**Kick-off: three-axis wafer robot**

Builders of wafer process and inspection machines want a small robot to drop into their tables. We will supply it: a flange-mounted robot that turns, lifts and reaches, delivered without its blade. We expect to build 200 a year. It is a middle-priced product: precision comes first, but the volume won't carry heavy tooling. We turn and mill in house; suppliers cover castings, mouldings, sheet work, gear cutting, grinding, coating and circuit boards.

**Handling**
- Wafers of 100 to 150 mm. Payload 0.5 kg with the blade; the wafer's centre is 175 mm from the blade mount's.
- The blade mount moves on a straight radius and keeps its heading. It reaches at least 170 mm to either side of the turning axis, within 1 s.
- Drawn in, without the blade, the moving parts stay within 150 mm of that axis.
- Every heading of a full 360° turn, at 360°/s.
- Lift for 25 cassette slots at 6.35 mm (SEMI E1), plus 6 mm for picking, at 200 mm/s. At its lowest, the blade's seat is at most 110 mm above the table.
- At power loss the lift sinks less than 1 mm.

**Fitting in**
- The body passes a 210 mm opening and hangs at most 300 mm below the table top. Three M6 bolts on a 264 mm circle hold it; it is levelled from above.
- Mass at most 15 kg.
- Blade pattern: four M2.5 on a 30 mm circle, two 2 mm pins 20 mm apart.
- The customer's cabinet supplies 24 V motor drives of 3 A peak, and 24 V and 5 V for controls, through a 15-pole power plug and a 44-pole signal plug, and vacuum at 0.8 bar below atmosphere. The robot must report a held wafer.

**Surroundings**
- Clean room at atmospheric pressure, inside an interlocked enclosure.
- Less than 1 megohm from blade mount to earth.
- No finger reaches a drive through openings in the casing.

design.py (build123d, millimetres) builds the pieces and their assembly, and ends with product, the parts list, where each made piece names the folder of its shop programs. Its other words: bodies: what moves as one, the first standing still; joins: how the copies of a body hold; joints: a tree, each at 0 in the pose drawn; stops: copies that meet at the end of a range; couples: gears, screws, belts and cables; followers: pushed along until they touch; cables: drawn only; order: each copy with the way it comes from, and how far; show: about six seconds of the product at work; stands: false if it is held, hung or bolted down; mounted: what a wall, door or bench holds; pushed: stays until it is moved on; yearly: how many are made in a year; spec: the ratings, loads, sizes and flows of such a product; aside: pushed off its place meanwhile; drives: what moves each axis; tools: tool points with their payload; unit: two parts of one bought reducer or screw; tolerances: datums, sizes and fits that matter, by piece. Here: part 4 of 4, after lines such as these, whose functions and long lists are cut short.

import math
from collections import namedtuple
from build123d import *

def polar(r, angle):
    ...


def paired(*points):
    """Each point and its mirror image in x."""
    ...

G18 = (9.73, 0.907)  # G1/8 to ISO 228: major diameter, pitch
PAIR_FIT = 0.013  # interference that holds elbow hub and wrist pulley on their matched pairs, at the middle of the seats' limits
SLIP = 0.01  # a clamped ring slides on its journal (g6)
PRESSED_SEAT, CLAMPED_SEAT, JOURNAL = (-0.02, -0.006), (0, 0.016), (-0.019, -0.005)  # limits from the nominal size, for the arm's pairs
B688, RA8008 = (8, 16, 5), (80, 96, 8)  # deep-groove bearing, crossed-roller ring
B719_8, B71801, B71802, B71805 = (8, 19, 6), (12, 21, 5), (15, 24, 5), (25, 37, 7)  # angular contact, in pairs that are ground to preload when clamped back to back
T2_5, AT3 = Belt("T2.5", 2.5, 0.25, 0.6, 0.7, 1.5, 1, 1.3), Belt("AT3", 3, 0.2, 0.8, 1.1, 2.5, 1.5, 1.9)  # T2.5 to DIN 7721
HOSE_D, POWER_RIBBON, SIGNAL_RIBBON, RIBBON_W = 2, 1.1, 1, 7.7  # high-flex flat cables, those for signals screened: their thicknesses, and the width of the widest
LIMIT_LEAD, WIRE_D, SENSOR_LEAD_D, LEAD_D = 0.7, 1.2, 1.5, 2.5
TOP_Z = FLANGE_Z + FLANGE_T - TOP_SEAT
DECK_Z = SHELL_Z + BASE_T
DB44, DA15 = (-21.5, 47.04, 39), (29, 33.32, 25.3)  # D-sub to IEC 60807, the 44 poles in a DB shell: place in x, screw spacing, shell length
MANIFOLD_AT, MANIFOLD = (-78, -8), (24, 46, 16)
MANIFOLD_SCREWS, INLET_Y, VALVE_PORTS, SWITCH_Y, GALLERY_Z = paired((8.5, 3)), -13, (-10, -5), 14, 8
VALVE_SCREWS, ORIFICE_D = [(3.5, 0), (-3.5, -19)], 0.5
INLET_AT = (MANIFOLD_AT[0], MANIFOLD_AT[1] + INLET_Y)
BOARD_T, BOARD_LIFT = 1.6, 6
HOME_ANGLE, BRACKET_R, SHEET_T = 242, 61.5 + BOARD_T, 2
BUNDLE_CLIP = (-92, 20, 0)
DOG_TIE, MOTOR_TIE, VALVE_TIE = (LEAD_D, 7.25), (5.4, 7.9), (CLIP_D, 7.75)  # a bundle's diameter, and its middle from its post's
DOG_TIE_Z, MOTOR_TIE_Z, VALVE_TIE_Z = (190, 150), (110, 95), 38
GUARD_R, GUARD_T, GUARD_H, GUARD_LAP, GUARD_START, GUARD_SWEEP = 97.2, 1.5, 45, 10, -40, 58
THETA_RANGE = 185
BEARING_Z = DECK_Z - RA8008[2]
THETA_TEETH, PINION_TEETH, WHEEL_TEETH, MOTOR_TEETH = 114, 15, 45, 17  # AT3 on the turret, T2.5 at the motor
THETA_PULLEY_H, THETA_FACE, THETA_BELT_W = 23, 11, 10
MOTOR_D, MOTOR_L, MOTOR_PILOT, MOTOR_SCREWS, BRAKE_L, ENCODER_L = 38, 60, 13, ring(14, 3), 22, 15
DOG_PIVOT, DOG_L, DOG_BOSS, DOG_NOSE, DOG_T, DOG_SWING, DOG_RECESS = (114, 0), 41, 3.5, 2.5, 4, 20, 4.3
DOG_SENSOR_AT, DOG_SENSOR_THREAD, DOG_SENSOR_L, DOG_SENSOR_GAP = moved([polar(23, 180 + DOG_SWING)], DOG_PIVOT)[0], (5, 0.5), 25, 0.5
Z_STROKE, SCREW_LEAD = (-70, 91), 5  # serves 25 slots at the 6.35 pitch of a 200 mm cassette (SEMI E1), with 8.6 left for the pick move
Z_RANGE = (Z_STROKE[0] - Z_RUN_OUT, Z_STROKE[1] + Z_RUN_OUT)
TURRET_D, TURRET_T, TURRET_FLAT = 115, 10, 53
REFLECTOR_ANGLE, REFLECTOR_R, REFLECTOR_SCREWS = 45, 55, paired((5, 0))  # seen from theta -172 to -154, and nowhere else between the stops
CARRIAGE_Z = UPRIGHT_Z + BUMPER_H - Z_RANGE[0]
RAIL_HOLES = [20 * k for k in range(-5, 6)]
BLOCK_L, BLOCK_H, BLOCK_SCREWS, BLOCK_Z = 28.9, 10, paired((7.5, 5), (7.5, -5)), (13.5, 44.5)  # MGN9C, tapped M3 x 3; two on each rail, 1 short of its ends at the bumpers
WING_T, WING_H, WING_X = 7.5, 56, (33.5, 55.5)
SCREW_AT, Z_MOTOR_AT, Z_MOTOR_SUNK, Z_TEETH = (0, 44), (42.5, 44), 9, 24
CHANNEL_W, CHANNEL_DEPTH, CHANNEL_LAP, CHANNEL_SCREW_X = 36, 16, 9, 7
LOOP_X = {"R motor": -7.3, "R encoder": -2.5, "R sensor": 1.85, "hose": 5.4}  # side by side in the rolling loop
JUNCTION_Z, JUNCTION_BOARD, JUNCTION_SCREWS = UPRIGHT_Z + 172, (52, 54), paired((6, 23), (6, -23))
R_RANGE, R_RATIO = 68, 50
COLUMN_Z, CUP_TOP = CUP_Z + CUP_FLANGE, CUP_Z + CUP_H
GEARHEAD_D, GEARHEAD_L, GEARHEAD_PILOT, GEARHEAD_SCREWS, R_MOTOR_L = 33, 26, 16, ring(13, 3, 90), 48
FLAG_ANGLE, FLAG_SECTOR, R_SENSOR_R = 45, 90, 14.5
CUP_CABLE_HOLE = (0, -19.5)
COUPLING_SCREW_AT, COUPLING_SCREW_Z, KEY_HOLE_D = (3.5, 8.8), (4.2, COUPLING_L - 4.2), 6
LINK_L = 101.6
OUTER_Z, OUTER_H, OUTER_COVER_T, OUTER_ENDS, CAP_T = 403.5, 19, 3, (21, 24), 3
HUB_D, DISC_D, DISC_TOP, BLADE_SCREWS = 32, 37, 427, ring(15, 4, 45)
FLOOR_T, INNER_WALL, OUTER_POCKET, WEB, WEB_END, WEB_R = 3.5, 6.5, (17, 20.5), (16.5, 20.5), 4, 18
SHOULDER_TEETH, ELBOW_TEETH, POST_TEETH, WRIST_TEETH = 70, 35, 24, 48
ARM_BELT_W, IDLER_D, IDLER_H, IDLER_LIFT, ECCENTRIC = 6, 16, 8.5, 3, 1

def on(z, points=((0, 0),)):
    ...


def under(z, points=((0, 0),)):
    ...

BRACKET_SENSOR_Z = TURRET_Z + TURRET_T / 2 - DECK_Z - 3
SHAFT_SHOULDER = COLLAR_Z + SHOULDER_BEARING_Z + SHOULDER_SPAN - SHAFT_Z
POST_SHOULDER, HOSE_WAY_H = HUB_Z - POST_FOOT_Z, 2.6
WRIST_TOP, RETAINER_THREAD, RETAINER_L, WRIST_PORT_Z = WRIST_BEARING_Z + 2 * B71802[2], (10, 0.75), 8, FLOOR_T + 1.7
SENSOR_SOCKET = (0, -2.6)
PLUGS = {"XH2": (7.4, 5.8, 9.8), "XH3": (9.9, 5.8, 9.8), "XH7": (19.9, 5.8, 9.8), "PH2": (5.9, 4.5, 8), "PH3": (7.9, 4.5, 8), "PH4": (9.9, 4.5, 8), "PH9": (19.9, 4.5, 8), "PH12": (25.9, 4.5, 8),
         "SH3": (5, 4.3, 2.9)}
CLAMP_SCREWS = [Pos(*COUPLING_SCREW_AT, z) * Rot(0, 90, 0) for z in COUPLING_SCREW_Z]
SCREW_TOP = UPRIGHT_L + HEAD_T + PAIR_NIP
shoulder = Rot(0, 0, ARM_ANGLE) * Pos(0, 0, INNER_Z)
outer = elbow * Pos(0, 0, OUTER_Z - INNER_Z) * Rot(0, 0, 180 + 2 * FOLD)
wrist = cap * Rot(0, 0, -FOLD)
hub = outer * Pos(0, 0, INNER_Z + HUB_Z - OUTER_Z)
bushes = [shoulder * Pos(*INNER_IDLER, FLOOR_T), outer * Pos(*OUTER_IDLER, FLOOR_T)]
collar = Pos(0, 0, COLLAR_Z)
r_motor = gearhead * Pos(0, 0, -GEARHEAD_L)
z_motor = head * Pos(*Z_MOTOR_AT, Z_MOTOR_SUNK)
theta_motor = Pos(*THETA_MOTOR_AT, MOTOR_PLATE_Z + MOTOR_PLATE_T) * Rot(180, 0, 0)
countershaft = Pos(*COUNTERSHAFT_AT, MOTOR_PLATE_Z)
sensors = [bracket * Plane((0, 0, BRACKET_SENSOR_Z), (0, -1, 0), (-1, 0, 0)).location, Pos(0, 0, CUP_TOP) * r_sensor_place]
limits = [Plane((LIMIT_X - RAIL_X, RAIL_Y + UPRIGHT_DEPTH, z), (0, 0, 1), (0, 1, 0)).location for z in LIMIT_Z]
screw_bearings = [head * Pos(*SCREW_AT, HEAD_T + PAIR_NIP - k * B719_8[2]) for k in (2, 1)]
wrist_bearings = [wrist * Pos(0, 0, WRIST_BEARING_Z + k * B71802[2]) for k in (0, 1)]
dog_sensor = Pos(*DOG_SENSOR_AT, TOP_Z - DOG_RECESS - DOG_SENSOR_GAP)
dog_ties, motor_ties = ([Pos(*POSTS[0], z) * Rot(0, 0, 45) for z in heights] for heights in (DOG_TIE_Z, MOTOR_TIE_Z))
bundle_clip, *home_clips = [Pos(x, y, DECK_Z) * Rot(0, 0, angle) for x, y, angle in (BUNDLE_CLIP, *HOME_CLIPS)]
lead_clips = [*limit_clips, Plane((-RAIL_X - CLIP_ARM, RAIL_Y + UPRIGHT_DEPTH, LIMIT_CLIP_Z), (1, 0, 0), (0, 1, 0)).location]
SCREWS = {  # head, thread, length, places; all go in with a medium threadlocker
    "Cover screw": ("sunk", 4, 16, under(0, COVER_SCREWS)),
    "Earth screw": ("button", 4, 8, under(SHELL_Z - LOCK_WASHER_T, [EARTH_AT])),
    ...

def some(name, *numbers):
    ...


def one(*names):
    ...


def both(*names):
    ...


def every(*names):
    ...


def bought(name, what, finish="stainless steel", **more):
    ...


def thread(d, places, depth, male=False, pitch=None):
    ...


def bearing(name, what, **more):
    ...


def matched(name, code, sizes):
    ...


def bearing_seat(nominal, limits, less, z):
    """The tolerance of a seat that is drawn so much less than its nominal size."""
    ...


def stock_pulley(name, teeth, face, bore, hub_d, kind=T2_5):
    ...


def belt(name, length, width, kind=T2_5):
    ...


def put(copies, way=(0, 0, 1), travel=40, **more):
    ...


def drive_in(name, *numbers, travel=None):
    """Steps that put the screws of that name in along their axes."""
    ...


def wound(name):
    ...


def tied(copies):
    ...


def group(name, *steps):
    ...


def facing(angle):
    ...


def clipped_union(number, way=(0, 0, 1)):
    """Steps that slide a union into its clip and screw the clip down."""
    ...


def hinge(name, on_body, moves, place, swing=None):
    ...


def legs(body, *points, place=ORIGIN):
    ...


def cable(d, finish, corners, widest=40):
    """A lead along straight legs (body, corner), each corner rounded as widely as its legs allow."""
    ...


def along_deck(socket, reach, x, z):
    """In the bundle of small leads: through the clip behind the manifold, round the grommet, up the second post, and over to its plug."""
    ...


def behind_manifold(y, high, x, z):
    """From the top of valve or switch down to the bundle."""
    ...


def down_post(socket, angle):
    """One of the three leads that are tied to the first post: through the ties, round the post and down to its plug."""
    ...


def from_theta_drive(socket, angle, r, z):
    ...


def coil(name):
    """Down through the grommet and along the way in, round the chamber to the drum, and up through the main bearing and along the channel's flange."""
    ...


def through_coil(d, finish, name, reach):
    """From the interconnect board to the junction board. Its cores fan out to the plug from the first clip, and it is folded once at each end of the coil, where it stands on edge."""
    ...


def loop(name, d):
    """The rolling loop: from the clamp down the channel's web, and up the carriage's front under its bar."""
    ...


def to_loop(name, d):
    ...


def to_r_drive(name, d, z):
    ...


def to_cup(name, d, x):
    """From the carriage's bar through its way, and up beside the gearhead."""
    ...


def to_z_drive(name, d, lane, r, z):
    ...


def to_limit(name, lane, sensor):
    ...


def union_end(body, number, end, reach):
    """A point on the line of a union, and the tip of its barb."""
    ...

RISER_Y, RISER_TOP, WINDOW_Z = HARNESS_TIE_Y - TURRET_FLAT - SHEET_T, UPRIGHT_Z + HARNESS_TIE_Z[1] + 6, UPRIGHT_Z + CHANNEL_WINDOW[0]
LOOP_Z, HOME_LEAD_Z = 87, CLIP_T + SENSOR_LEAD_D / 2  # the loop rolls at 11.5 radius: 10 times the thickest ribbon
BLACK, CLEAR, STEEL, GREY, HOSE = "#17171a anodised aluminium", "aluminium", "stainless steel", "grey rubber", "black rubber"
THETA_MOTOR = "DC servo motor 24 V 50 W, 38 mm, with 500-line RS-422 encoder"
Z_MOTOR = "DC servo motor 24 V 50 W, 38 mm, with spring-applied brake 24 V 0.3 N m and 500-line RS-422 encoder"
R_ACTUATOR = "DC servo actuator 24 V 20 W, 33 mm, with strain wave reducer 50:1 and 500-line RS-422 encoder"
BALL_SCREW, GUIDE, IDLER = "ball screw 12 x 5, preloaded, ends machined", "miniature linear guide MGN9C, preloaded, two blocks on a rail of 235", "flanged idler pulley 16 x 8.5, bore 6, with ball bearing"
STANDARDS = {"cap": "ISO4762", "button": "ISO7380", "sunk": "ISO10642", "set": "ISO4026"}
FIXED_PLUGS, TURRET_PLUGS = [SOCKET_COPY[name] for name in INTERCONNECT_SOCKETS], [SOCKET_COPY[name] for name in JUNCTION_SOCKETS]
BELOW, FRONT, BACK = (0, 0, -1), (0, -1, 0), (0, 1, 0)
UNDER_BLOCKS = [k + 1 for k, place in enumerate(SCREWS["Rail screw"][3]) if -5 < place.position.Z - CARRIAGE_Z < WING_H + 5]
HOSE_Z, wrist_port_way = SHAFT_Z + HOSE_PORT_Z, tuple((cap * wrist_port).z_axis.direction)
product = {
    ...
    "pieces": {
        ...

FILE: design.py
        **bought("Board spacer", "hexagon spacer M3 x 6, male-female", threads=thread(3, on(0), 6, True) + thread(3, on(BOARD_LIFT), 4.5)),
        **bought("Jack screw", "D-sub jack screw M3", threads=thread(3, on(0), 5.5, True)),
        **bearing("Main bearing", "crossed-roller bearing RA8008, 80 x 96 x 8, preloaded (CC0)"), **bearing("Countershaft bearing", "BEARING 688"),
        **matched("Screw bearing", "719/8", B719_8), **matched("Shoulder bearing", 71805, B71805), **matched("Elbow bearing", 71801, B71801), **matched("Wrist bearing", 71802, B71802),
        **stock_pulley("Theta pinion", PINION_TEETH, THETA_FACE, 8, 16, AT3), **stock_pulley("Countershaft wheel", WHEEL_TEETH, THETA_FACE, 8, 16),
        **stock_pulley("Motor pulley", MOTOR_TEETH, THETA_FACE, 6, 13), **stock_pulley("Z pulley", Z_TEETH, 7, 6, 13), **stock_pulley("Z motor pulley", Z_TEETH, 7, 6, 13),
        **belt("First theta belt", 177.5, THETA_BELT_W), **belt("Second theta belt", 378, THETA_BELT_W, AT3),
        **belt("Z belt", 145, 6), **belt("Inner belt", 342.5, 6), **belt("Outer belt", 305, 6),
        **bought("Idler race", IDLER), **bought("Idler roller", IDLER, "aluminium", material="aluminium 6061-T6"),
        **bought("Theta motor", THETA_MOTOR, "black paint", grams=240, threads=thread(3, on(0, MOTOR_SCREWS), 6)), **bought("Theta rotor", THETA_MOTOR, "copper", grams=130),
        **bought("Theta encoder", THETA_MOTOR, "dark grey plastic", grams=25),
        **bought("Z motor", Z_MOTOR, "black paint", grams=240, threads=thread(3, on(0, MOTOR_SCREWS), 6)), **bought("Z rotor", Z_MOTOR, "copper", grams=130),
        **bought("Z brake", Z_MOTOR, grams=130), **bought("Z encoder", Z_MOTOR, "dark grey plastic", grams=25),
        **bought("R gearhead", R_ACTUATOR, grams=85, threads=thread(3, on(0, GEARHEAD_SCREWS), 6)), **bought("R flexspline", R_ACTUATOR, grams=28),
        **bought("R motor", R_ACTUATOR, "black paint", grams=130), **bought("R rotor", R_ACTUATOR, "copper", grams=65), **bought("R encoder", R_ACTUATOR, "dark grey plastic", grams=22),
        **bought("Coupling", "bellows coupling 25 x 32 with clamp hubs, 4.5 N m, bores 8 and 12", "aluminium", grams=28,
                 threads=thread(3, [screw * Pos(0, 0, -COUPLING_SCREW_AT[0] - 0.4) for screw in CLAMP_SCREWS], 8)),
        **bought("Ball screw", BALL_SCREW, grams=185, threads=thread(8, on(SCREW_TOP + 4.5), 5.5, True, 1)), **bought("Ball nut", BALL_SCREW, grams=85),
        **bought("Guide rail", GUIDE, grams=89), **bought("Guide block", GUIDE, grams=16, threads=thread(3, on(BLOCK_H, BLOCK_SCREWS), 3)),
        **bought("Vacuum valve", "3/2 solenoid valve for vacuum, 24 V 1 W, with its base gasket", "grey plastic", grams=16),
        **bought("Vacuum switch", "vacuum switch 24 V, 0 to -100 kPa, M5 with seal ring", "blue plastic", grams=6, threads=thread(5, on(0), 4, True)),
        **bought("Inlet fitting", "push-in fitting G1/8 with seal ring, for 4 mm tube", threads=thread(G18[0], on(0), 6, True, G18[1])),
        **bought("Hose fitting", "push-in fitting M3 with seal ring, for 2 mm tube", threads=thread(3, on(0), 3, True)),
        **bought("Signal connector", "high-density D-sub plug, 44 poles, vertical, for boards", grams=12, threads=thread(3, under(0, paired((DB44[1] / 2, 0))), 5)),
        **bought("Power connector", "D-sub DA-15 plug, vertical, for boards", grams=9, threads=thread(3, under(0, paired((DA15[1] / 2, 0))), 5)),
        **{f"Plug {kind}": {"bought": f"JST {kind[:2]} connector, {kind[2:]} poles, header and housing", "finish": "white plastic", "material": "PA6"} for kind in PLUGS},
        **{name: {"bought": f"{STANDARDS[kind]} M{m}x{length}", "finish": "blackened steel" if name in ("Coupling screw", "Blade screw", "Timing plug", "Channel screw") else STEEL}
           for name, (kind, m, length, _) in SCREWS.items()},
        **bought("Plate screw", "button-head screw M2 x 4", threads=thread(2, on(0), 4, True)),
        **bought("Locking screw", "brass-tipped set screw M3 x 6", threads=thread(3, on(0), 6, True)),
    },
    "bodies": {
        "frame": one("Base plate"),
        "stop dog": one("Stop dog"),
        "theta rotor": one("Theta rotor", "Motor pulley") + some("Set screw", 3),
        "countershaft": one("Countershaft", "Theta pinion", "Countershaft wheel") + both("Countershaft bearing inner", "Set screw"),
        "turret": one("Theta pulley", "Main bearing inner", "Inner clamp", "Drum grommet", "Turret base", "Reflector", "Head plate", "Theta stop pin", "Cable channel", "Junction board", "Hose union",
                      "Bearing cap", "Z motor", "Z brake", "Z encoder", "Z belt", "Loop clamp", "Loop pad")
        + both("Harness tie", "Limit sensor", "Upright", "Guide rail", "Screw bearing outer") + [copy for name in ("Upright dowel", "Bumper", "Standoff", "Channel washer") for copy in some(name, 1, 2, 3, 4)]
        + TURRET_PLUGS + some("Clip", 1, 2, 3, 4) + both("Drive clip") + some("Clip screw", 1, 2, 3, 4, 10, 11)
        + some("Clamp screw", *range(7, 13)) + some("Motor screw", 4, 5, 6) + some("Board screw", 2, 3, 4, 5)
        + every("Turret screw", "Foot screw", "Head screw", "Reflector screw", "Rail screw", "Bearing cap screw", "Channel screw", "Limit screw", "Loop clamp screw"),
        "Z rotor": one("Z rotor", "Z motor pulley") + some("Set screw", 5),
        "ball screw": one("Ball screw", "Lock nut", "Z pulley") + both("Screw bearing inner") + some("Set screw", 4),
        "column": one("Carriage", "Ball nut", "Reducer cup", "R gearhead", "R motor", "R encoder", "Column", "Collar", "Shoulder spacer", "Shoulder pulley", "R stop pin", "Limit flag", "Loop bar")
        + some("Guide block", 1, 2, 3, 4) + both("Shoulder bearing outer", "Flag screw", "Loop bar screw") + ["Loop pad-2", "Sensor board-2", "Plug SH3-2"] + some("Sensor screw", 3, 4)
        + every("Block screw", "Nut screw", "Column screw", "Gearhead screw", "Collar screw", "Shoulder pulley screw", "Key plug"),
        "R rotor": one("R rotor"),
        "inner link": one("Inner link", "R flexspline", "R flag", "Coupling", "R shaft", "Shaft nut", "Shaft dowel", "Shoulder ring", "Inner cover", "Inner belt", "Idler bush", "Idler race",
                          "Idler spacer", "Idler screw", "Locking screw", "Shoulder sleeve", "Elbow sleeve", "Elbow post", "Post pulley", "Hose bush", "Idler plug")
        + both("Shoulder bearing inner", "Elbow bearing inner") + some("Set screw", 6) + ["Hose union-2", "Clip-5", "Clip screw-5"]
        + every("Coupling screw", "Shaft screw", "Ring screw", "Elbow post screw", "Inner cover screw", "Post pulley screw"),
        "inner idler": one("Idler roller"),
        "outer link": one("Outer link", "Elbow hub", "Elbow spacer", "Hub dowel", "Outer cover", "Outer belt", "Wrist cap", "Hose sleeve", "Wrist retainer")
        + both("Elbow bearing outer", "Wrist bearing inner") + [f"Idler {part}-2" for part in ("bush", "race", "spacer", "screw")] + ["Hose union-3", "Clip-6", "Clip screw-6"]
        + every("Hub screw", "Wrist cap screw", "Timing plug", "Outer cover screw"),
        "outer idler": some("Idler roller", 2),
        "wrist": one("Wrist pulley", "Wrist disc", "Disc dowel") + both("Wrist bearing outer") + every("Disc screw", "Blade screw"),
    },
    "joins": [
        ["Warning label-1", "Shell-1", "glue"], ["Dog pivot-1", "Flange-1", "press"], ["Theta stop pin-1", "Head plate-1", "press"], ["R stop pin-1", "Column-1", "press"],
        ["Disc dowel-1", "Wrist pulley-1", "press"], ["Shaft dowel-1", "R shaft-1", "press"], ["Hub dowel-1", "Elbow hub-1", "press"], ["Grommet-1", "Base plate-1", "press"], ["Hose sleeve-1", "Wrist cap-1", "glue"],
        *[[copy, "Cable channel-1", "tie"] for copy in both("Harness tie")], *[[copy, "Post-1", "tie"] for copy in both("Post tie", "Motor tie")], ["Valve tie-1", "Post-2", "tie"],
        ["Loop pad-1", "Loop clamp-1", "glue"], ["Loop pad-2", "Loop bar-1", "glue"], ["Coupling-1", "R flexspline-1", "clamp"], ["Coupling-1", "R shaft-1", "clamp"],
        ["Drum grommet-1", "Inner clamp-1", "press"], ["Coil liner-1", "Bottom cover-1", "rests"], ["Idler plug-1", "Inner cover-1", "press"], *[[f"Hose union-{k}", f"Clip-{k + len(lead_clips)}", "clamp"] for k in (1, 2, 3)],
        *[[copy, "Motor plate-1", "press"] for copy in both("Countershaft bearing outer")],
        *[[copy, "Countershaft-1", "press"] for copy in both("Countershaft bearing inner")],
        *[[copy, "Elbow hub-1", "press"] for copy in both("Elbow bearing outer")],
        *[[copy, "Wrist pulley-1", "press"] for copy in both("Wrist bearing outer")],
        *[[copy, "Cable channel-1", "press"] for copy in some("Standoff", 1, 2, 3, 4)],
        *[[f"{name}-{k}", "Turret base-1" if k < 3 else "Head plate-1", how] for name, how in (("Upright dowel", "press"), ("Bumper", "glue")) for k in (1, 2, 3, 4)],
        *[[copy, "Interconnect board-1", "solder"] for copy in FIXED_PLUGS + one("Signal connector", "Power connector")],
        *[[copy, "Junction board-1", "solder"] for copy in TURRET_PLUGS],
        *[[f"Plug SH3-{k}", f"Sensor board-{k}", "solder"] for k in (1, 2)],
    ],
    "tolerances": {
        "Collar": bearing_seat(B71805[1], CLAMPED_SEAT, 0, 0), "R shaft": bearing_seat(B71805[0], JOURNAL, SLIP, SHAFT_SHOULDER - B71805[2]),
        "Elbow hub": bearing_seat(B71801[1], PRESSED_SEAT, PAIR_FIT, B71801[2]), "Elbow post": bearing_seat(B71801[0], JOURNAL, SLIP, POST_SHOULDER + B71801[2]),
        "Wrist pulley": bearing_seat(B71802[1], PRESSED_SEAT, PAIR_FIT, B71802[2]),
    },
    "joints": [
        hinge("theta", "frame", "turret", Pos(0, 0, BEARING_Z + RA8008[2] / 2), [-THETA_RANGE, THETA_RANGE]),
        {"name": "lift", "type": "slide", "on": "turret", "moves": "column", "at": [0, 0, CARRIAGE_Z + WING_H / 2], "axis": [0, 0, 1], "range": list(Z_RANGE)},  # bumper to bumper; it works within Z_STROKE
        hinge("shoulder", "column", "inner link", collar, [-R_RANGE, R_RANGE]),
        hinge("elbow", "inner link", "outer link", hub, [-2 * R_RANGE, 2 * R_RANGE]),
        hinge("wrist", "outer link", "wrist", wrist_bearings[1], [-R_RANGE, R_RANGE]),
        hinge("countershaft", "frame", "countershaft", countershaft),
        hinge("theta rotor", "frame", "theta rotor", theta_motor),
        hinge("stop dog", "frame", "stop dog", Pos(*DOG_PIVOT, TOP_Z - DOG_RECESS / 2), [-DOG_SWING, DOG_SWING]),
        hinge("ball screw", "turret", "ball screw", screw_bearings[0]),
        hinge("Z rotor", "turret", "Z rotor", z_motor),
        hinge("R rotor", "column", "R rotor", r_motor),
        hinge("inner idler", "inner link", "inner idler", bushes[0] * Pos(0, 0, IDLER_LIFT)),
        hinge("outer idler", "outer link", "outer idler", bushes[1] * Pos(0, 0, IDLER_LIFT)),
    ],
    "stops": [{"joint": "lift", "at": Z_RANGE[0], "between": ["Carriage-1", "Bumper-1"]}, {"joint": "lift", "at": Z_RANGE[1], "between": ["Carriage-1", "Bumper-3"]}],
    "couples": [
        {"follows": "countershaft", "drive": "theta", "ratio": THETA_TEETH / PINION_TEETH, "between": one("Theta pinion", "Theta pulley"), "belt": "Second theta belt-1"},
        {"follows": "theta rotor", "drive": "countershaft", "ratio": WHEEL_TEETH / MOTOR_TEETH, "between": one("Motor pulley", "Countershaft wheel"), "belt": "First theta belt-1"},
        {"follows": "ball screw", "drive": "lift", "ratio": -360 / SCREW_LEAD, "between": one("Ball screw", "Ball nut"), "unit": True},
        {"follows": "Z rotor", "drive": "ball screw", "ratio": 1, "between": one("Z motor pulley", "Z pulley"), "belt": "Z belt-1"},
        {"follows": "R rotor", "drive": "shoulder", "ratio": -R_RATIO, "between": one("R rotor", "R flexspline"), "unit": True},
        # The big shoulder pulley stands still and the link carries the belt round it, so the elbow turns back; the wrist likewise.
        {"follows": "elbow", "drive": "shoulder", "ratio": -SHOULDER_TEETH / ELBOW_TEETH, "between": one("Elbow hub", "Shoulder pulley"), "belt": "Inner belt-1"},
        {"follows": "wrist", "drive": "elbow", "ratio": -POST_TEETH / WRIST_TEETH, "between": one("Wrist pulley", "Post pulley"), "belt": "Outer belt-1"},
        {"follows": "inner idler", "drive": "shoulder", "between": one("Idler roller", "Shoulder pulley"), "belt": "Inner belt-1"},
        {"follows": "outer idler", "drive": "elbow", "between": ["Idler roller-2", "Post pulley-1"], "belt": "Outer belt-1"},
    ],
    "followers": [{"joint": "stop dog", "between": one("Stop dog", "Theta stop pin"), "pushed": True}],  # its pivot and nose are greased
    # The arm can pinch against the top plate at the foot of the stroke; the robot works inside an interlocked enclosure.
    "drives": [
        {"joint": "theta", "by": one("Theta motor", "Theta rotor"), "rated": 1.8, "peak": 3, "speed": 360},
        {"joint": "lift", "by": one("Z motor", "Z rotor"), "rated": 100, "peak": 170, "speed": 200, "brake": True},
        {"joint": "shoulder", "by": one("R motor", "R rotor"), "rated": 1, "peak": 1.5, "speed": 140},
    ],
    "tools": [{"on": "Wrist disc-1", "at": list((wrist * Pos(0, 0, DISC_TOP - OUTER_Z)).position), "payload_kg": 0.5}],
    # Rails, all from the controller's cabinet and fused there; its stop contactor cuts the motors and the brake's feed, and leaves valve and vacuum on.
    #   Motors: 24 V pulsed, 3 A peak each, from three amplifiers by the DA-15.  Brake: 24 V 0.2 A on its own pin (1) and fuse (F2), so that a stop applies it whatever Q1 does.
    #   24 V 0.1 A on pin 3 (F1): valve, vacuum switch, dog sensor.  5 V 0.4 A by the 44-pole plug: encoders, limit and home sensors.
    #   Theta motor, encoder, home and dog sensors, valve (switched by Q2) and vacuum switch: a lead each to the interconnect board.
    #   Z motor, brake (switched by Q1), R motor and earth: power ribbon. Z encoder and limits: Z signal ribbon. R encoder and home: R signal ribbon. Each signal ribbon has its own 5 V.
    #   The three run through the coil to the junction board; from there a flat lead each to Z motor, brake, encoder and limits, and through the rolling loop to R motor, encoder and home sensor.
    #   The encoders send A, B and index as RS-422 pairs. Their leads, both home leads and both signal ribbons are screened; the screens are earthed on the interconnect board only.
    #   The 5 V home leads end in four-pole plugs of one pin-out, which don't go into the three-pole 24 V sockets of vacuum switch and dog sensor.
    #   The two home sensors drive 5 V logic from a Schmitt buffer on their own boards. Each axis takes its zero from the first index after its sensor's edge; for Z that is the lower limit.
    #   Each Z limit sinks 10 mA from an opto-coupler in the controller while its beam is whole. The flag, dirt, a dead emitter, a pulled plug, a broken core or a lost 5 V all end that current
    #   and stop the axis; a limit that doesn't clear on backing off 8 is a fault, and homing is refused.
    #   Theta homes anticlockwise while the dog lies on its sensor and clockwise while it doesn't, until the reflector shows: the dog changes side before either hard stop is met.
    # Earth: the earth screw and DA-15 pins 5 and 13 meet in the base plate, by the D-sub shells and the board's plated holes. A core takes it to the junction board's standoffs, and the
    #   channel's serrated washers to the turret; another to the R motor's case. Threads, dowel holes and bearing seats are masked when coated. So are the countersinks of reducer cup, both links,
    #   their covers and the wrist cap, and the seats between cup, column and collar, of the elbow post in the inner link and of the wrist cap on the outer link: each of these joints is bare metal
    #   on bare metal. The arm's bearings have conductive grease, so that charge drains from the wrist disc; each robot is tested for under 1 megohm from there to the earth screw.
    #   The belts and the hose are antistatic.
    # The hose is in four lengths, joined by unions: coil, lift and shoulder, elbow, wrist. Each is changed by itself.
    "cables": [
        from_theta_drive("theta motor", 195, MOTOR_D / 2, 121), from_theta_drive("theta encoder", 315, 16, 134),
        *[cable(WIRE_D, colour, behind_manifold(side - 9.5, 30, 0.76, 0.62 * side) + [(body, p + Vector(side * (k > 6), 0, 0)) for k, (body, p) in enumerate(along_deck("valve", 15 + side, 0.76, 0.62 * side))], 14)
          for colour, side in (("red rubber", -1), ("black rubber", 1))],

        cable(SENSOR_LEAD_D, GREY, behind_manifold(SWITCH_Y, 24, -0.6, 0.76) + along_deck("vacuum switch", 21, -0.6, 0.76), 14),
        cable(SENSOR_LEAD_D, GREY, legs("frame", (0, SENSOR_SOCKET[1] - PLUGS["SH3"][1] / 2, BOARD_T + 1.5), (0, HOME_LEAD_Z - BRACKET_SENSOR_Z, BOARD_T + 1.5), place=sensors[0])
              + [corner for clip in home_clips for corner in legs("frame", (0, 5, HOME_LEAD_Z), (0, -6, HOME_LEAD_Z), place=clip)]
              + legs("frame", (BUNDLE_CLIP[0] - 0.6, -31, DECK_Z + HOME_LEAD_Z)) + along_deck("theta sensor", 8, -0.6, -0.76), 14),
        cable(LEAD_D, GREY, legs("frame", (0, 0, -DOG_SENSOR_L), (0, 0, -DOG_SENSOR_L - 12), place=dog_sensor) + legs("frame", (*polar(94, 18), 220))
              + legs("frame", *[(0, -DOG_TIE[1], z - DOG_TIE_Z[0]) for z in (210, DOG_TIE_Z[0], DOG_TIE_Z[1] - 6)], place=dog_ties[0]) + down_post("dog sensor", 75), 20),
        through_coil(POWER_RIBBON, "black rubber", "power", 7), through_coil(SIGNAL_RIBBON, GREY, "Z signal", 7), through_coil(SIGNAL_RIBBON, GREY, "R signal", 5.5),
        to_z_drive("Z motor", POWER_RIBBON, 1.1, MOTOR_D / 2, 202), to_z_drive("Z brake", POWER_RIBBON, 0, 18.5, 185), to_z_drive("Z encoder", SIGNAL_RIBBON, -1.1, 16, 166),
        to_limit("lower limit", -0.4, limits[0]), to_limit("upper limit", 0.4, limits[1]),
        to_r_drive("R motor", POWER_RIBBON, r_motor.position.Z + 8 - R_MOTOR_L), to_r_drive("R encoder", SIGNAL_RIBBON, r_motor.position.Z - R_MOTOR_L - 4),
        cable(SIGNAL_RIBBON, GREY, to_loop("R sensor", SIGNAL_RIBBON) + to_cup("R sensor", SIGNAL_RIBBON, -1.5)
              + legs("column", (-1.5, CUP_CABLE_HOLE[1], CUP_TOP + 4.6), *[(*polar(24.9, a), CUP_TOP + 4) for a in (281, 304, 328, 354, 20)])
              + legs("column", (0, R_SENSOR_R - 24.9, BOARD_T + 1.5), (0, SENSOR_SOCKET[1] - PLUGS["SH3"][1] / 2, BOARD_T + 1.5), place=sensors[1])),
        cable(HOSE_D, HOSE, legs("frame", (MANIFOLD_AT[0], 22, DECK_Z + GALLERY_Z), (MANIFOLD_AT[0], 30, DECK_Z + GALLERY_Z)) + coil("hose")
              + legs("turret", (CHANNEL_W / 2 - SHEET_T - HOSE_D / 2, RISER_Y, JUNCTION_Z + 15)) + union_end("turret", 0, 1, 8), 60),
        cable(HOSE_D, HOSE, union_end("turret", 0, -1, 10)[::-1] + legs("turret", (LOOP_X["hose"], HOSE_D / 2 - TURRET_FLAT, WINDOW_Z)) + loop("hose", HOSE_D) + to_cup("hose", HOSE_D, 2.9)
              + legs("column", (2.9, CUP_CABLE_HOLE[1], CUP_TOP + 21), *[(*polar(21, 315 + 45 * k), CUP_TOP + 28 + 5 * k) for k in range(4)])
              + legs("inner link", *[(*polar(22, 135 + 45 * k), CUP_TOP + 48 + 4.2 * k) for k in range(3)], (0, -22, HOSE_Z), (0, 0, HOSE_Z))
              + legs("inner link", (0, 0, 15.6), (0, 0, 21.9), (24, 0, 21.9), place=shoulder) + union_end("inner link", 1, -1, 7), 12),
        cable(HOSE_D, HOSE, union_end("inner link", 1, 1, 4)[::-1] + legs("inner link", (84, 0, FLOOR_T + HOSE_D / 2), (LINK_L, 0, FLOOR_T + HOSE_D / 2), place=shoulder)
              + legs("outer link", (0, 0, 17.7), (14, 0, 17.7), (21, 9, 14), place=outer) + union_end("outer link", 2, -1, 14), 6.3),
        cable(HOSE_D, HOSE, union_end("outer link", 2, 1, 4)[::-1] + legs("outer link", (83, 0, WRIST_PORT_Z), (LINK_L, 0, WRIST_PORT_Z), place=outer)
              + legs("wrist", (0, 0, 25.5), (-3.2, 1, 37.5), place=Pos(wrist.position)), 6.3),
    ],
    "order": [
        {"put": one("Base plate")}, put(one("Grommet")), put(some("Post", 1, 2, 3, 4)), *drive_in("Post screw", 1, 2, 3, 4),
        put(one("Main bearing outer", "Main bearing inner")), put(one("Outer clamp")), *drive_in("Clamp screw", *range(1, 7)),
        put(one("Theta pulley")), group("drum", {"put": one("Inner clamp")}, put(one("Drum grommet"))), put(["@drum"], BELOW), *drive_in("Clamp screw", *range(7, 13)),
        group("bottom cover", {"put": one("Bottom cover")}, put(one("Coil liner"))), put(["@bottom cover"], BELOW), *drive_in("Cover screw"),  # closed over the coil, which is laid with the base upside down
        put(one("Earth washer"), BELOW), *drive_in("Earth screw"), put(some("Pillar", 1, 2, 3) + both("Board spacer") + one("Deck pillar")),
        # The upper bearing is pressed onto the countershaft first, by its inner ring. A stepped ram then bears on the shaft's head and that bearing's outer ring together,
        # and a tube anvil backs the lower bearing's inner ring through the hole in the plate, so that no press force passes through the balls
        group("theta drive", {"put": one("Motor plate")}, put(one("Countershaft bearing outer", "Countershaft bearing inner")), put(one("Countershaft spacer")),
              group("countershaft", {"put": one("Countershaft")}, put(some("Countershaft bearing outer", 2) + some("Countershaft bearing inner", 2), BELOW, 70)), put(["@countershaft"], travel=70),
              put(one("Theta motor", "Theta rotor", "Theta encoder")), *drive_in("Motor screw", 1, 2, 3),
              put(one("Countershaft wheel", "Motor pulley"), BELOW, 50), put(one("Theta pinion"), BELOW), *drive_in("Set screw", 1, 2, 3, travel=5), wound("First theta belt")),
        put(["@theta drive"], travel=60), wound("Second theta belt"), *drive_in("Pillar screw"),
        group("interconnect", {"put": one("Interconnect board")}, put(FIXED_PLUGS), put(one("Signal connector", "Power connector"), BELOW)),
        put(["@interconnect"]), put(some("Jack screw", 1, 2, 3, 4), BELOW), *drive_in("Board screw", 1), put(one("Board pillar")), put(both("Ribbon clip")), *drive_in("Ribbon clip screw"),
        group("manifold", {"put": one("Manifold")}, put(one("Orifice")), put(one("Vacuum valve", "Vacuum switch")), *drive_in("Valve screw"), put(one("Inlet fitting"), BELOW), put(one("Hose fitting"), BACK)),
        put(["@manifold"]), *drive_in("Manifold screw"),
        group("home sensor", {"put": one("Sensor bracket")}, put(one("Sensor board"), facing(HOME_ANGLE + 180)), put(one("Plug SH3"), facing(HOME_ANGLE + 180)), *drive_in("Sensor screw", 1, 2)),
        put(["@home sensor"]), *drive_in("Bracket screw"), put(both("Home clip") + some("Clip", 7)), *drive_in("Clip screw", 7, 8, 9),
        group("turret", {"put": one("Turret base")}, put(both("Upright dowel")), put(both("Upright")), *drive_in("Foot screw"),
              put(both("Bumper")), put(one("Reflector"), facing(REFLECTOR_ANGLE)), *drive_in("Reflector screw"),
              put(both("Limit sensor"), BACK, 20), *drive_in("Limit screw"), put(some("Clip", 3), BACK), *drive_in("Clip screw", 3),
              put(one("Guide rail") + some("Guide block", 1, 2), FRONT), put(some("Guide rail", 2) + some("Guide block", 3, 4), FRONT),
              *drive_in("Rail screw", *[k for k in range(1, 2 * len(RAIL_HOLES) + 1) if k not in UNDER_BLOCKS]),
              {**drive_in("Rail screw", *UNDER_BLOCKS)[0], "aside": {copy: [0, 0, 75] for copy in some("Guide block", 1, 2, 3, 4)}}),
        put(["@turret"]), *drive_in("Turret screw"),
        group("lift", {"put": one("Reducer cup")}, put(one("R gearhead", "R flexspline", "R motor", "R rotor", "R encoder"), BELOW, 60), *drive_in("Gearhead screw"),
              put(some("Sensor board", 2)), put(some("Plug SH3", 2)), *drive_in("Sensor screw", 3, 4), put(one("R flag")), *drive_in("Set screw", 6),
              put(one("Carriage"), BELOW, 120), put(one("Column"), travel=60), *drive_in("Column screw", travel=60), put(one("R stop pin")),
              put(one("Limit flag"), BACK), *drive_in("Flag screw"), group("loop bar", {"put": one("Loop bar")}, put(some("Loop pad", 2), BACK)), put(["@loop bar"], FRONT), *drive_in("Loop bar screw"),
              put(one("Ball screw", "Ball nut"), BELOW, 200), *drive_in("Nut screw")),  # left slack until the screw's bearings are in, then tightened with the carriage run to the top
        put(["@lift"], travel=250), *drive_in("Block screw"),
        group("head", {"put": one("Head plate")}, put(some("Upright dowel", 3, 4) + some("Bumper", 3, 4) + both("Clip", "Drive clip"), BELOW), *drive_in("Clip screw", 1, 2, 10, 11),
              put(one("Theta stop pin")), put(one("Z motor", "Z rotor", "Z brake", "Z encoder"), BELOW), *drive_in("Motor screw", 4, 5, 6)),
        put(["@head"], travel=220), *drive_in("Head screw"),
        *[put(some("Screw bearing outer", k) + some("Screw bearing inner", k)) for k in (1, 2)], put(one("Lock nut")), put(one("Bearing cap")), *drive_in("Bearing cap screw"),
        put(one("Z pulley", "Z motor pulley")), *drive_in("Set screw", 4, 5, travel=8), wound("Z belt"),
        group("shoulder", {"put": one("Collar")}, put(one("Shoulder bearing outer", "Shoulder bearing inner"), travel=50), put(one("Shoulder spacer", "Shoulder sleeve"), travel=50),
              put(some("Shoulder bearing outer", 2) + some("Shoulder bearing inner", 2)),
              put(one("R shaft"), travel=190), put(one("Shaft dowel")), put(one("Shaft nut"), BELOW, 140), *drive_in("Locking screw"), put(one("Coupling"), BELOW), *drive_in("Coupling screw")),
        # The lower clamp screw is left slack until the collar is down, and is then tightened through its key hole
        put(["@shoulder"], travel=180), *drive_in("Collar screw"), *drive_in("Key plug"),
        group("channel", {"put": one("Cable channel")}, put(some("Standoff", 1, 2, 3, 4), BACK), *clipped_union(1, BACK),
              put(one("Junction board"), FRONT), put(TURRET_PLUGS, FRONT), *drive_in("Board screw", 2, 3, 4, 5),
              group("loop clamp", {"put": one("Loop clamp")}, put(one("Loop pad"), FRONT)), put(["@loop clamp"], BACK), *drive_in("Loop clamp screw")),
        put(["@channel"], FRONT, 60), put(some("Channel washer", 1, 2, 3, 4), FRONT), *drive_in("Channel screw"), tied(both("Harness tie")),
        group("flange", {"put": one("Flange")}, put(one("Dog pivot")), put(one("Stop dog")), put(one("Dog sensor"), BELOW), put(one("Sensor nut"), BELOW), put(some("Levelling screw", 1, 2, 3), BELOW)),
        put(["@flange"], travel=150), *drive_in("Post screw", 5, 6, 7, 8), tied(both("Post tie", "Motor tie") + one("Valve tie")),
        put(one("Top plate"), travel=130), *drive_in("Top screw"), *drive_in("Inner top screw"), put(one("Data plate")), *drive_in("Plate screw"),
        # The belt is laid on the shoulder pulley on the bench, where both are in view through the link's open bore
        group("inner link", {"put": one("Inner link")}, put(one("Elbow post")), *drive_in("Elbow post screw"), *clipped_union(2),
              put(one("Idler spacer")), put(one("Idler race", "Idler roller")), put(one("Idler bush")), *drive_in("Idler screw", 1),
              put(one("Shoulder pulley"), BELOW), wound("Inner belt"), put(one("Shoulder ring"), BELOW), *drive_in("Ring screw")),
        put(["@inner link"]), *drive_in("Shaft screw"), *drive_in("Shoulder pulley screw", travel=30),
        # Elbow hub and wrist pulley are gauged, and each takes a pair whose marked size leaves 0.005 to 0.015 of interference
        group("elbow hub", {"put": one("Elbow hub")}, put(some("Elbow bearing outer", 2) + some("Elbow bearing inner", 2), BELOW), put(one("Elbow spacer", "Elbow sleeve"), BELOW),
              put(one("Elbow bearing outer", "Elbow bearing inner"), BELOW), put(one("Hub dowel"))),
        put(["@elbow hub"]), put(one("Inner cover")), *drive_in("Inner cover screw"), put(one("Idler plug")),
        group("outer link", {"put": one("Outer link")}, put(one("Wrist cap"), BELOW), *drive_in("Wrist cap screw"), *drive_in("Timing plug"), put(one("Hose sleeve"), wrist_port_way, 12),
              *clipped_union(3), put(some("Idler spacer", 2)), put(some("Idler race", 2) + some("Idler roller", 2)), put(some("Idler bush", 2)), *drive_in("Idler screw", 2)),
        put(["@outer link"]), *drive_in("Hub screw"), put(one("Hose bush")), put(one("Post pulley")), *drive_in("Post pulley screw"),
        group("wrist", {"put": one("Wrist pulley")}, *[put(some("Wrist bearing outer", k) + some("Wrist bearing inner", k), BELOW) for k in (2, 1)], put(one("Disc dowel"))),
        put(["@wrist"]), put(one("Wrist retainer")), wound("Outer belt"), put(one("Wrist disc")), *drive_in("Disc screw"), put(one("Outer cover")), *drive_in("Outer cover screw"), *drive_in("Blade screw"),
        put(one("Belt guard"), facing(GUARD_START + GUARD_SWEEP / 2)), *drive_in("Guard screw"), put(one("Shell"), BELOW, 270), *drive_in("Shell screw"), put(one("Warning label"), FRONT),
    ],
    "show": [
        {"move": {"lift": -55, "theta": -60}, "seconds": 1}, {"move": {"shoulder": -62}, "seconds": 0.8}, {"move": {"lift": -51}, "seconds": 0.3}, {"move": {"shoulder": 0}, "seconds": 0.8},
        {"move": {"theta": 130, "lift": 70}, "seconds": 1.2}, {"move": {"shoulder": -66}, "seconds": 0.8}, {"move": {"lift": 66}, "seconds": 0.3}, {"move": {"shoulder": 0}, "seconds": 0.8},
        {"move": {"theta": 0, "lift": 0}, "seconds": 0.8},
    ],
    "stands": False,
    "mounted": one("Flange"),
    "spec": {"grams": 13000,
             "volts": 24,
             # The flow is suction, 0.8 bar under the air round it, and goes on through the hose to the wrist
             "flows": [{"of": "air", "bar": 0.8, "in": [*INLET_AT, DECK_Z - 13], "out": [MANIFOLD_AT[0], MANIFOLD_AT[1] + MANIFOLD[1] / 2 + 6, DECK_Z + GALLERY_Z], "bore": ORIFICE_D}]},
}
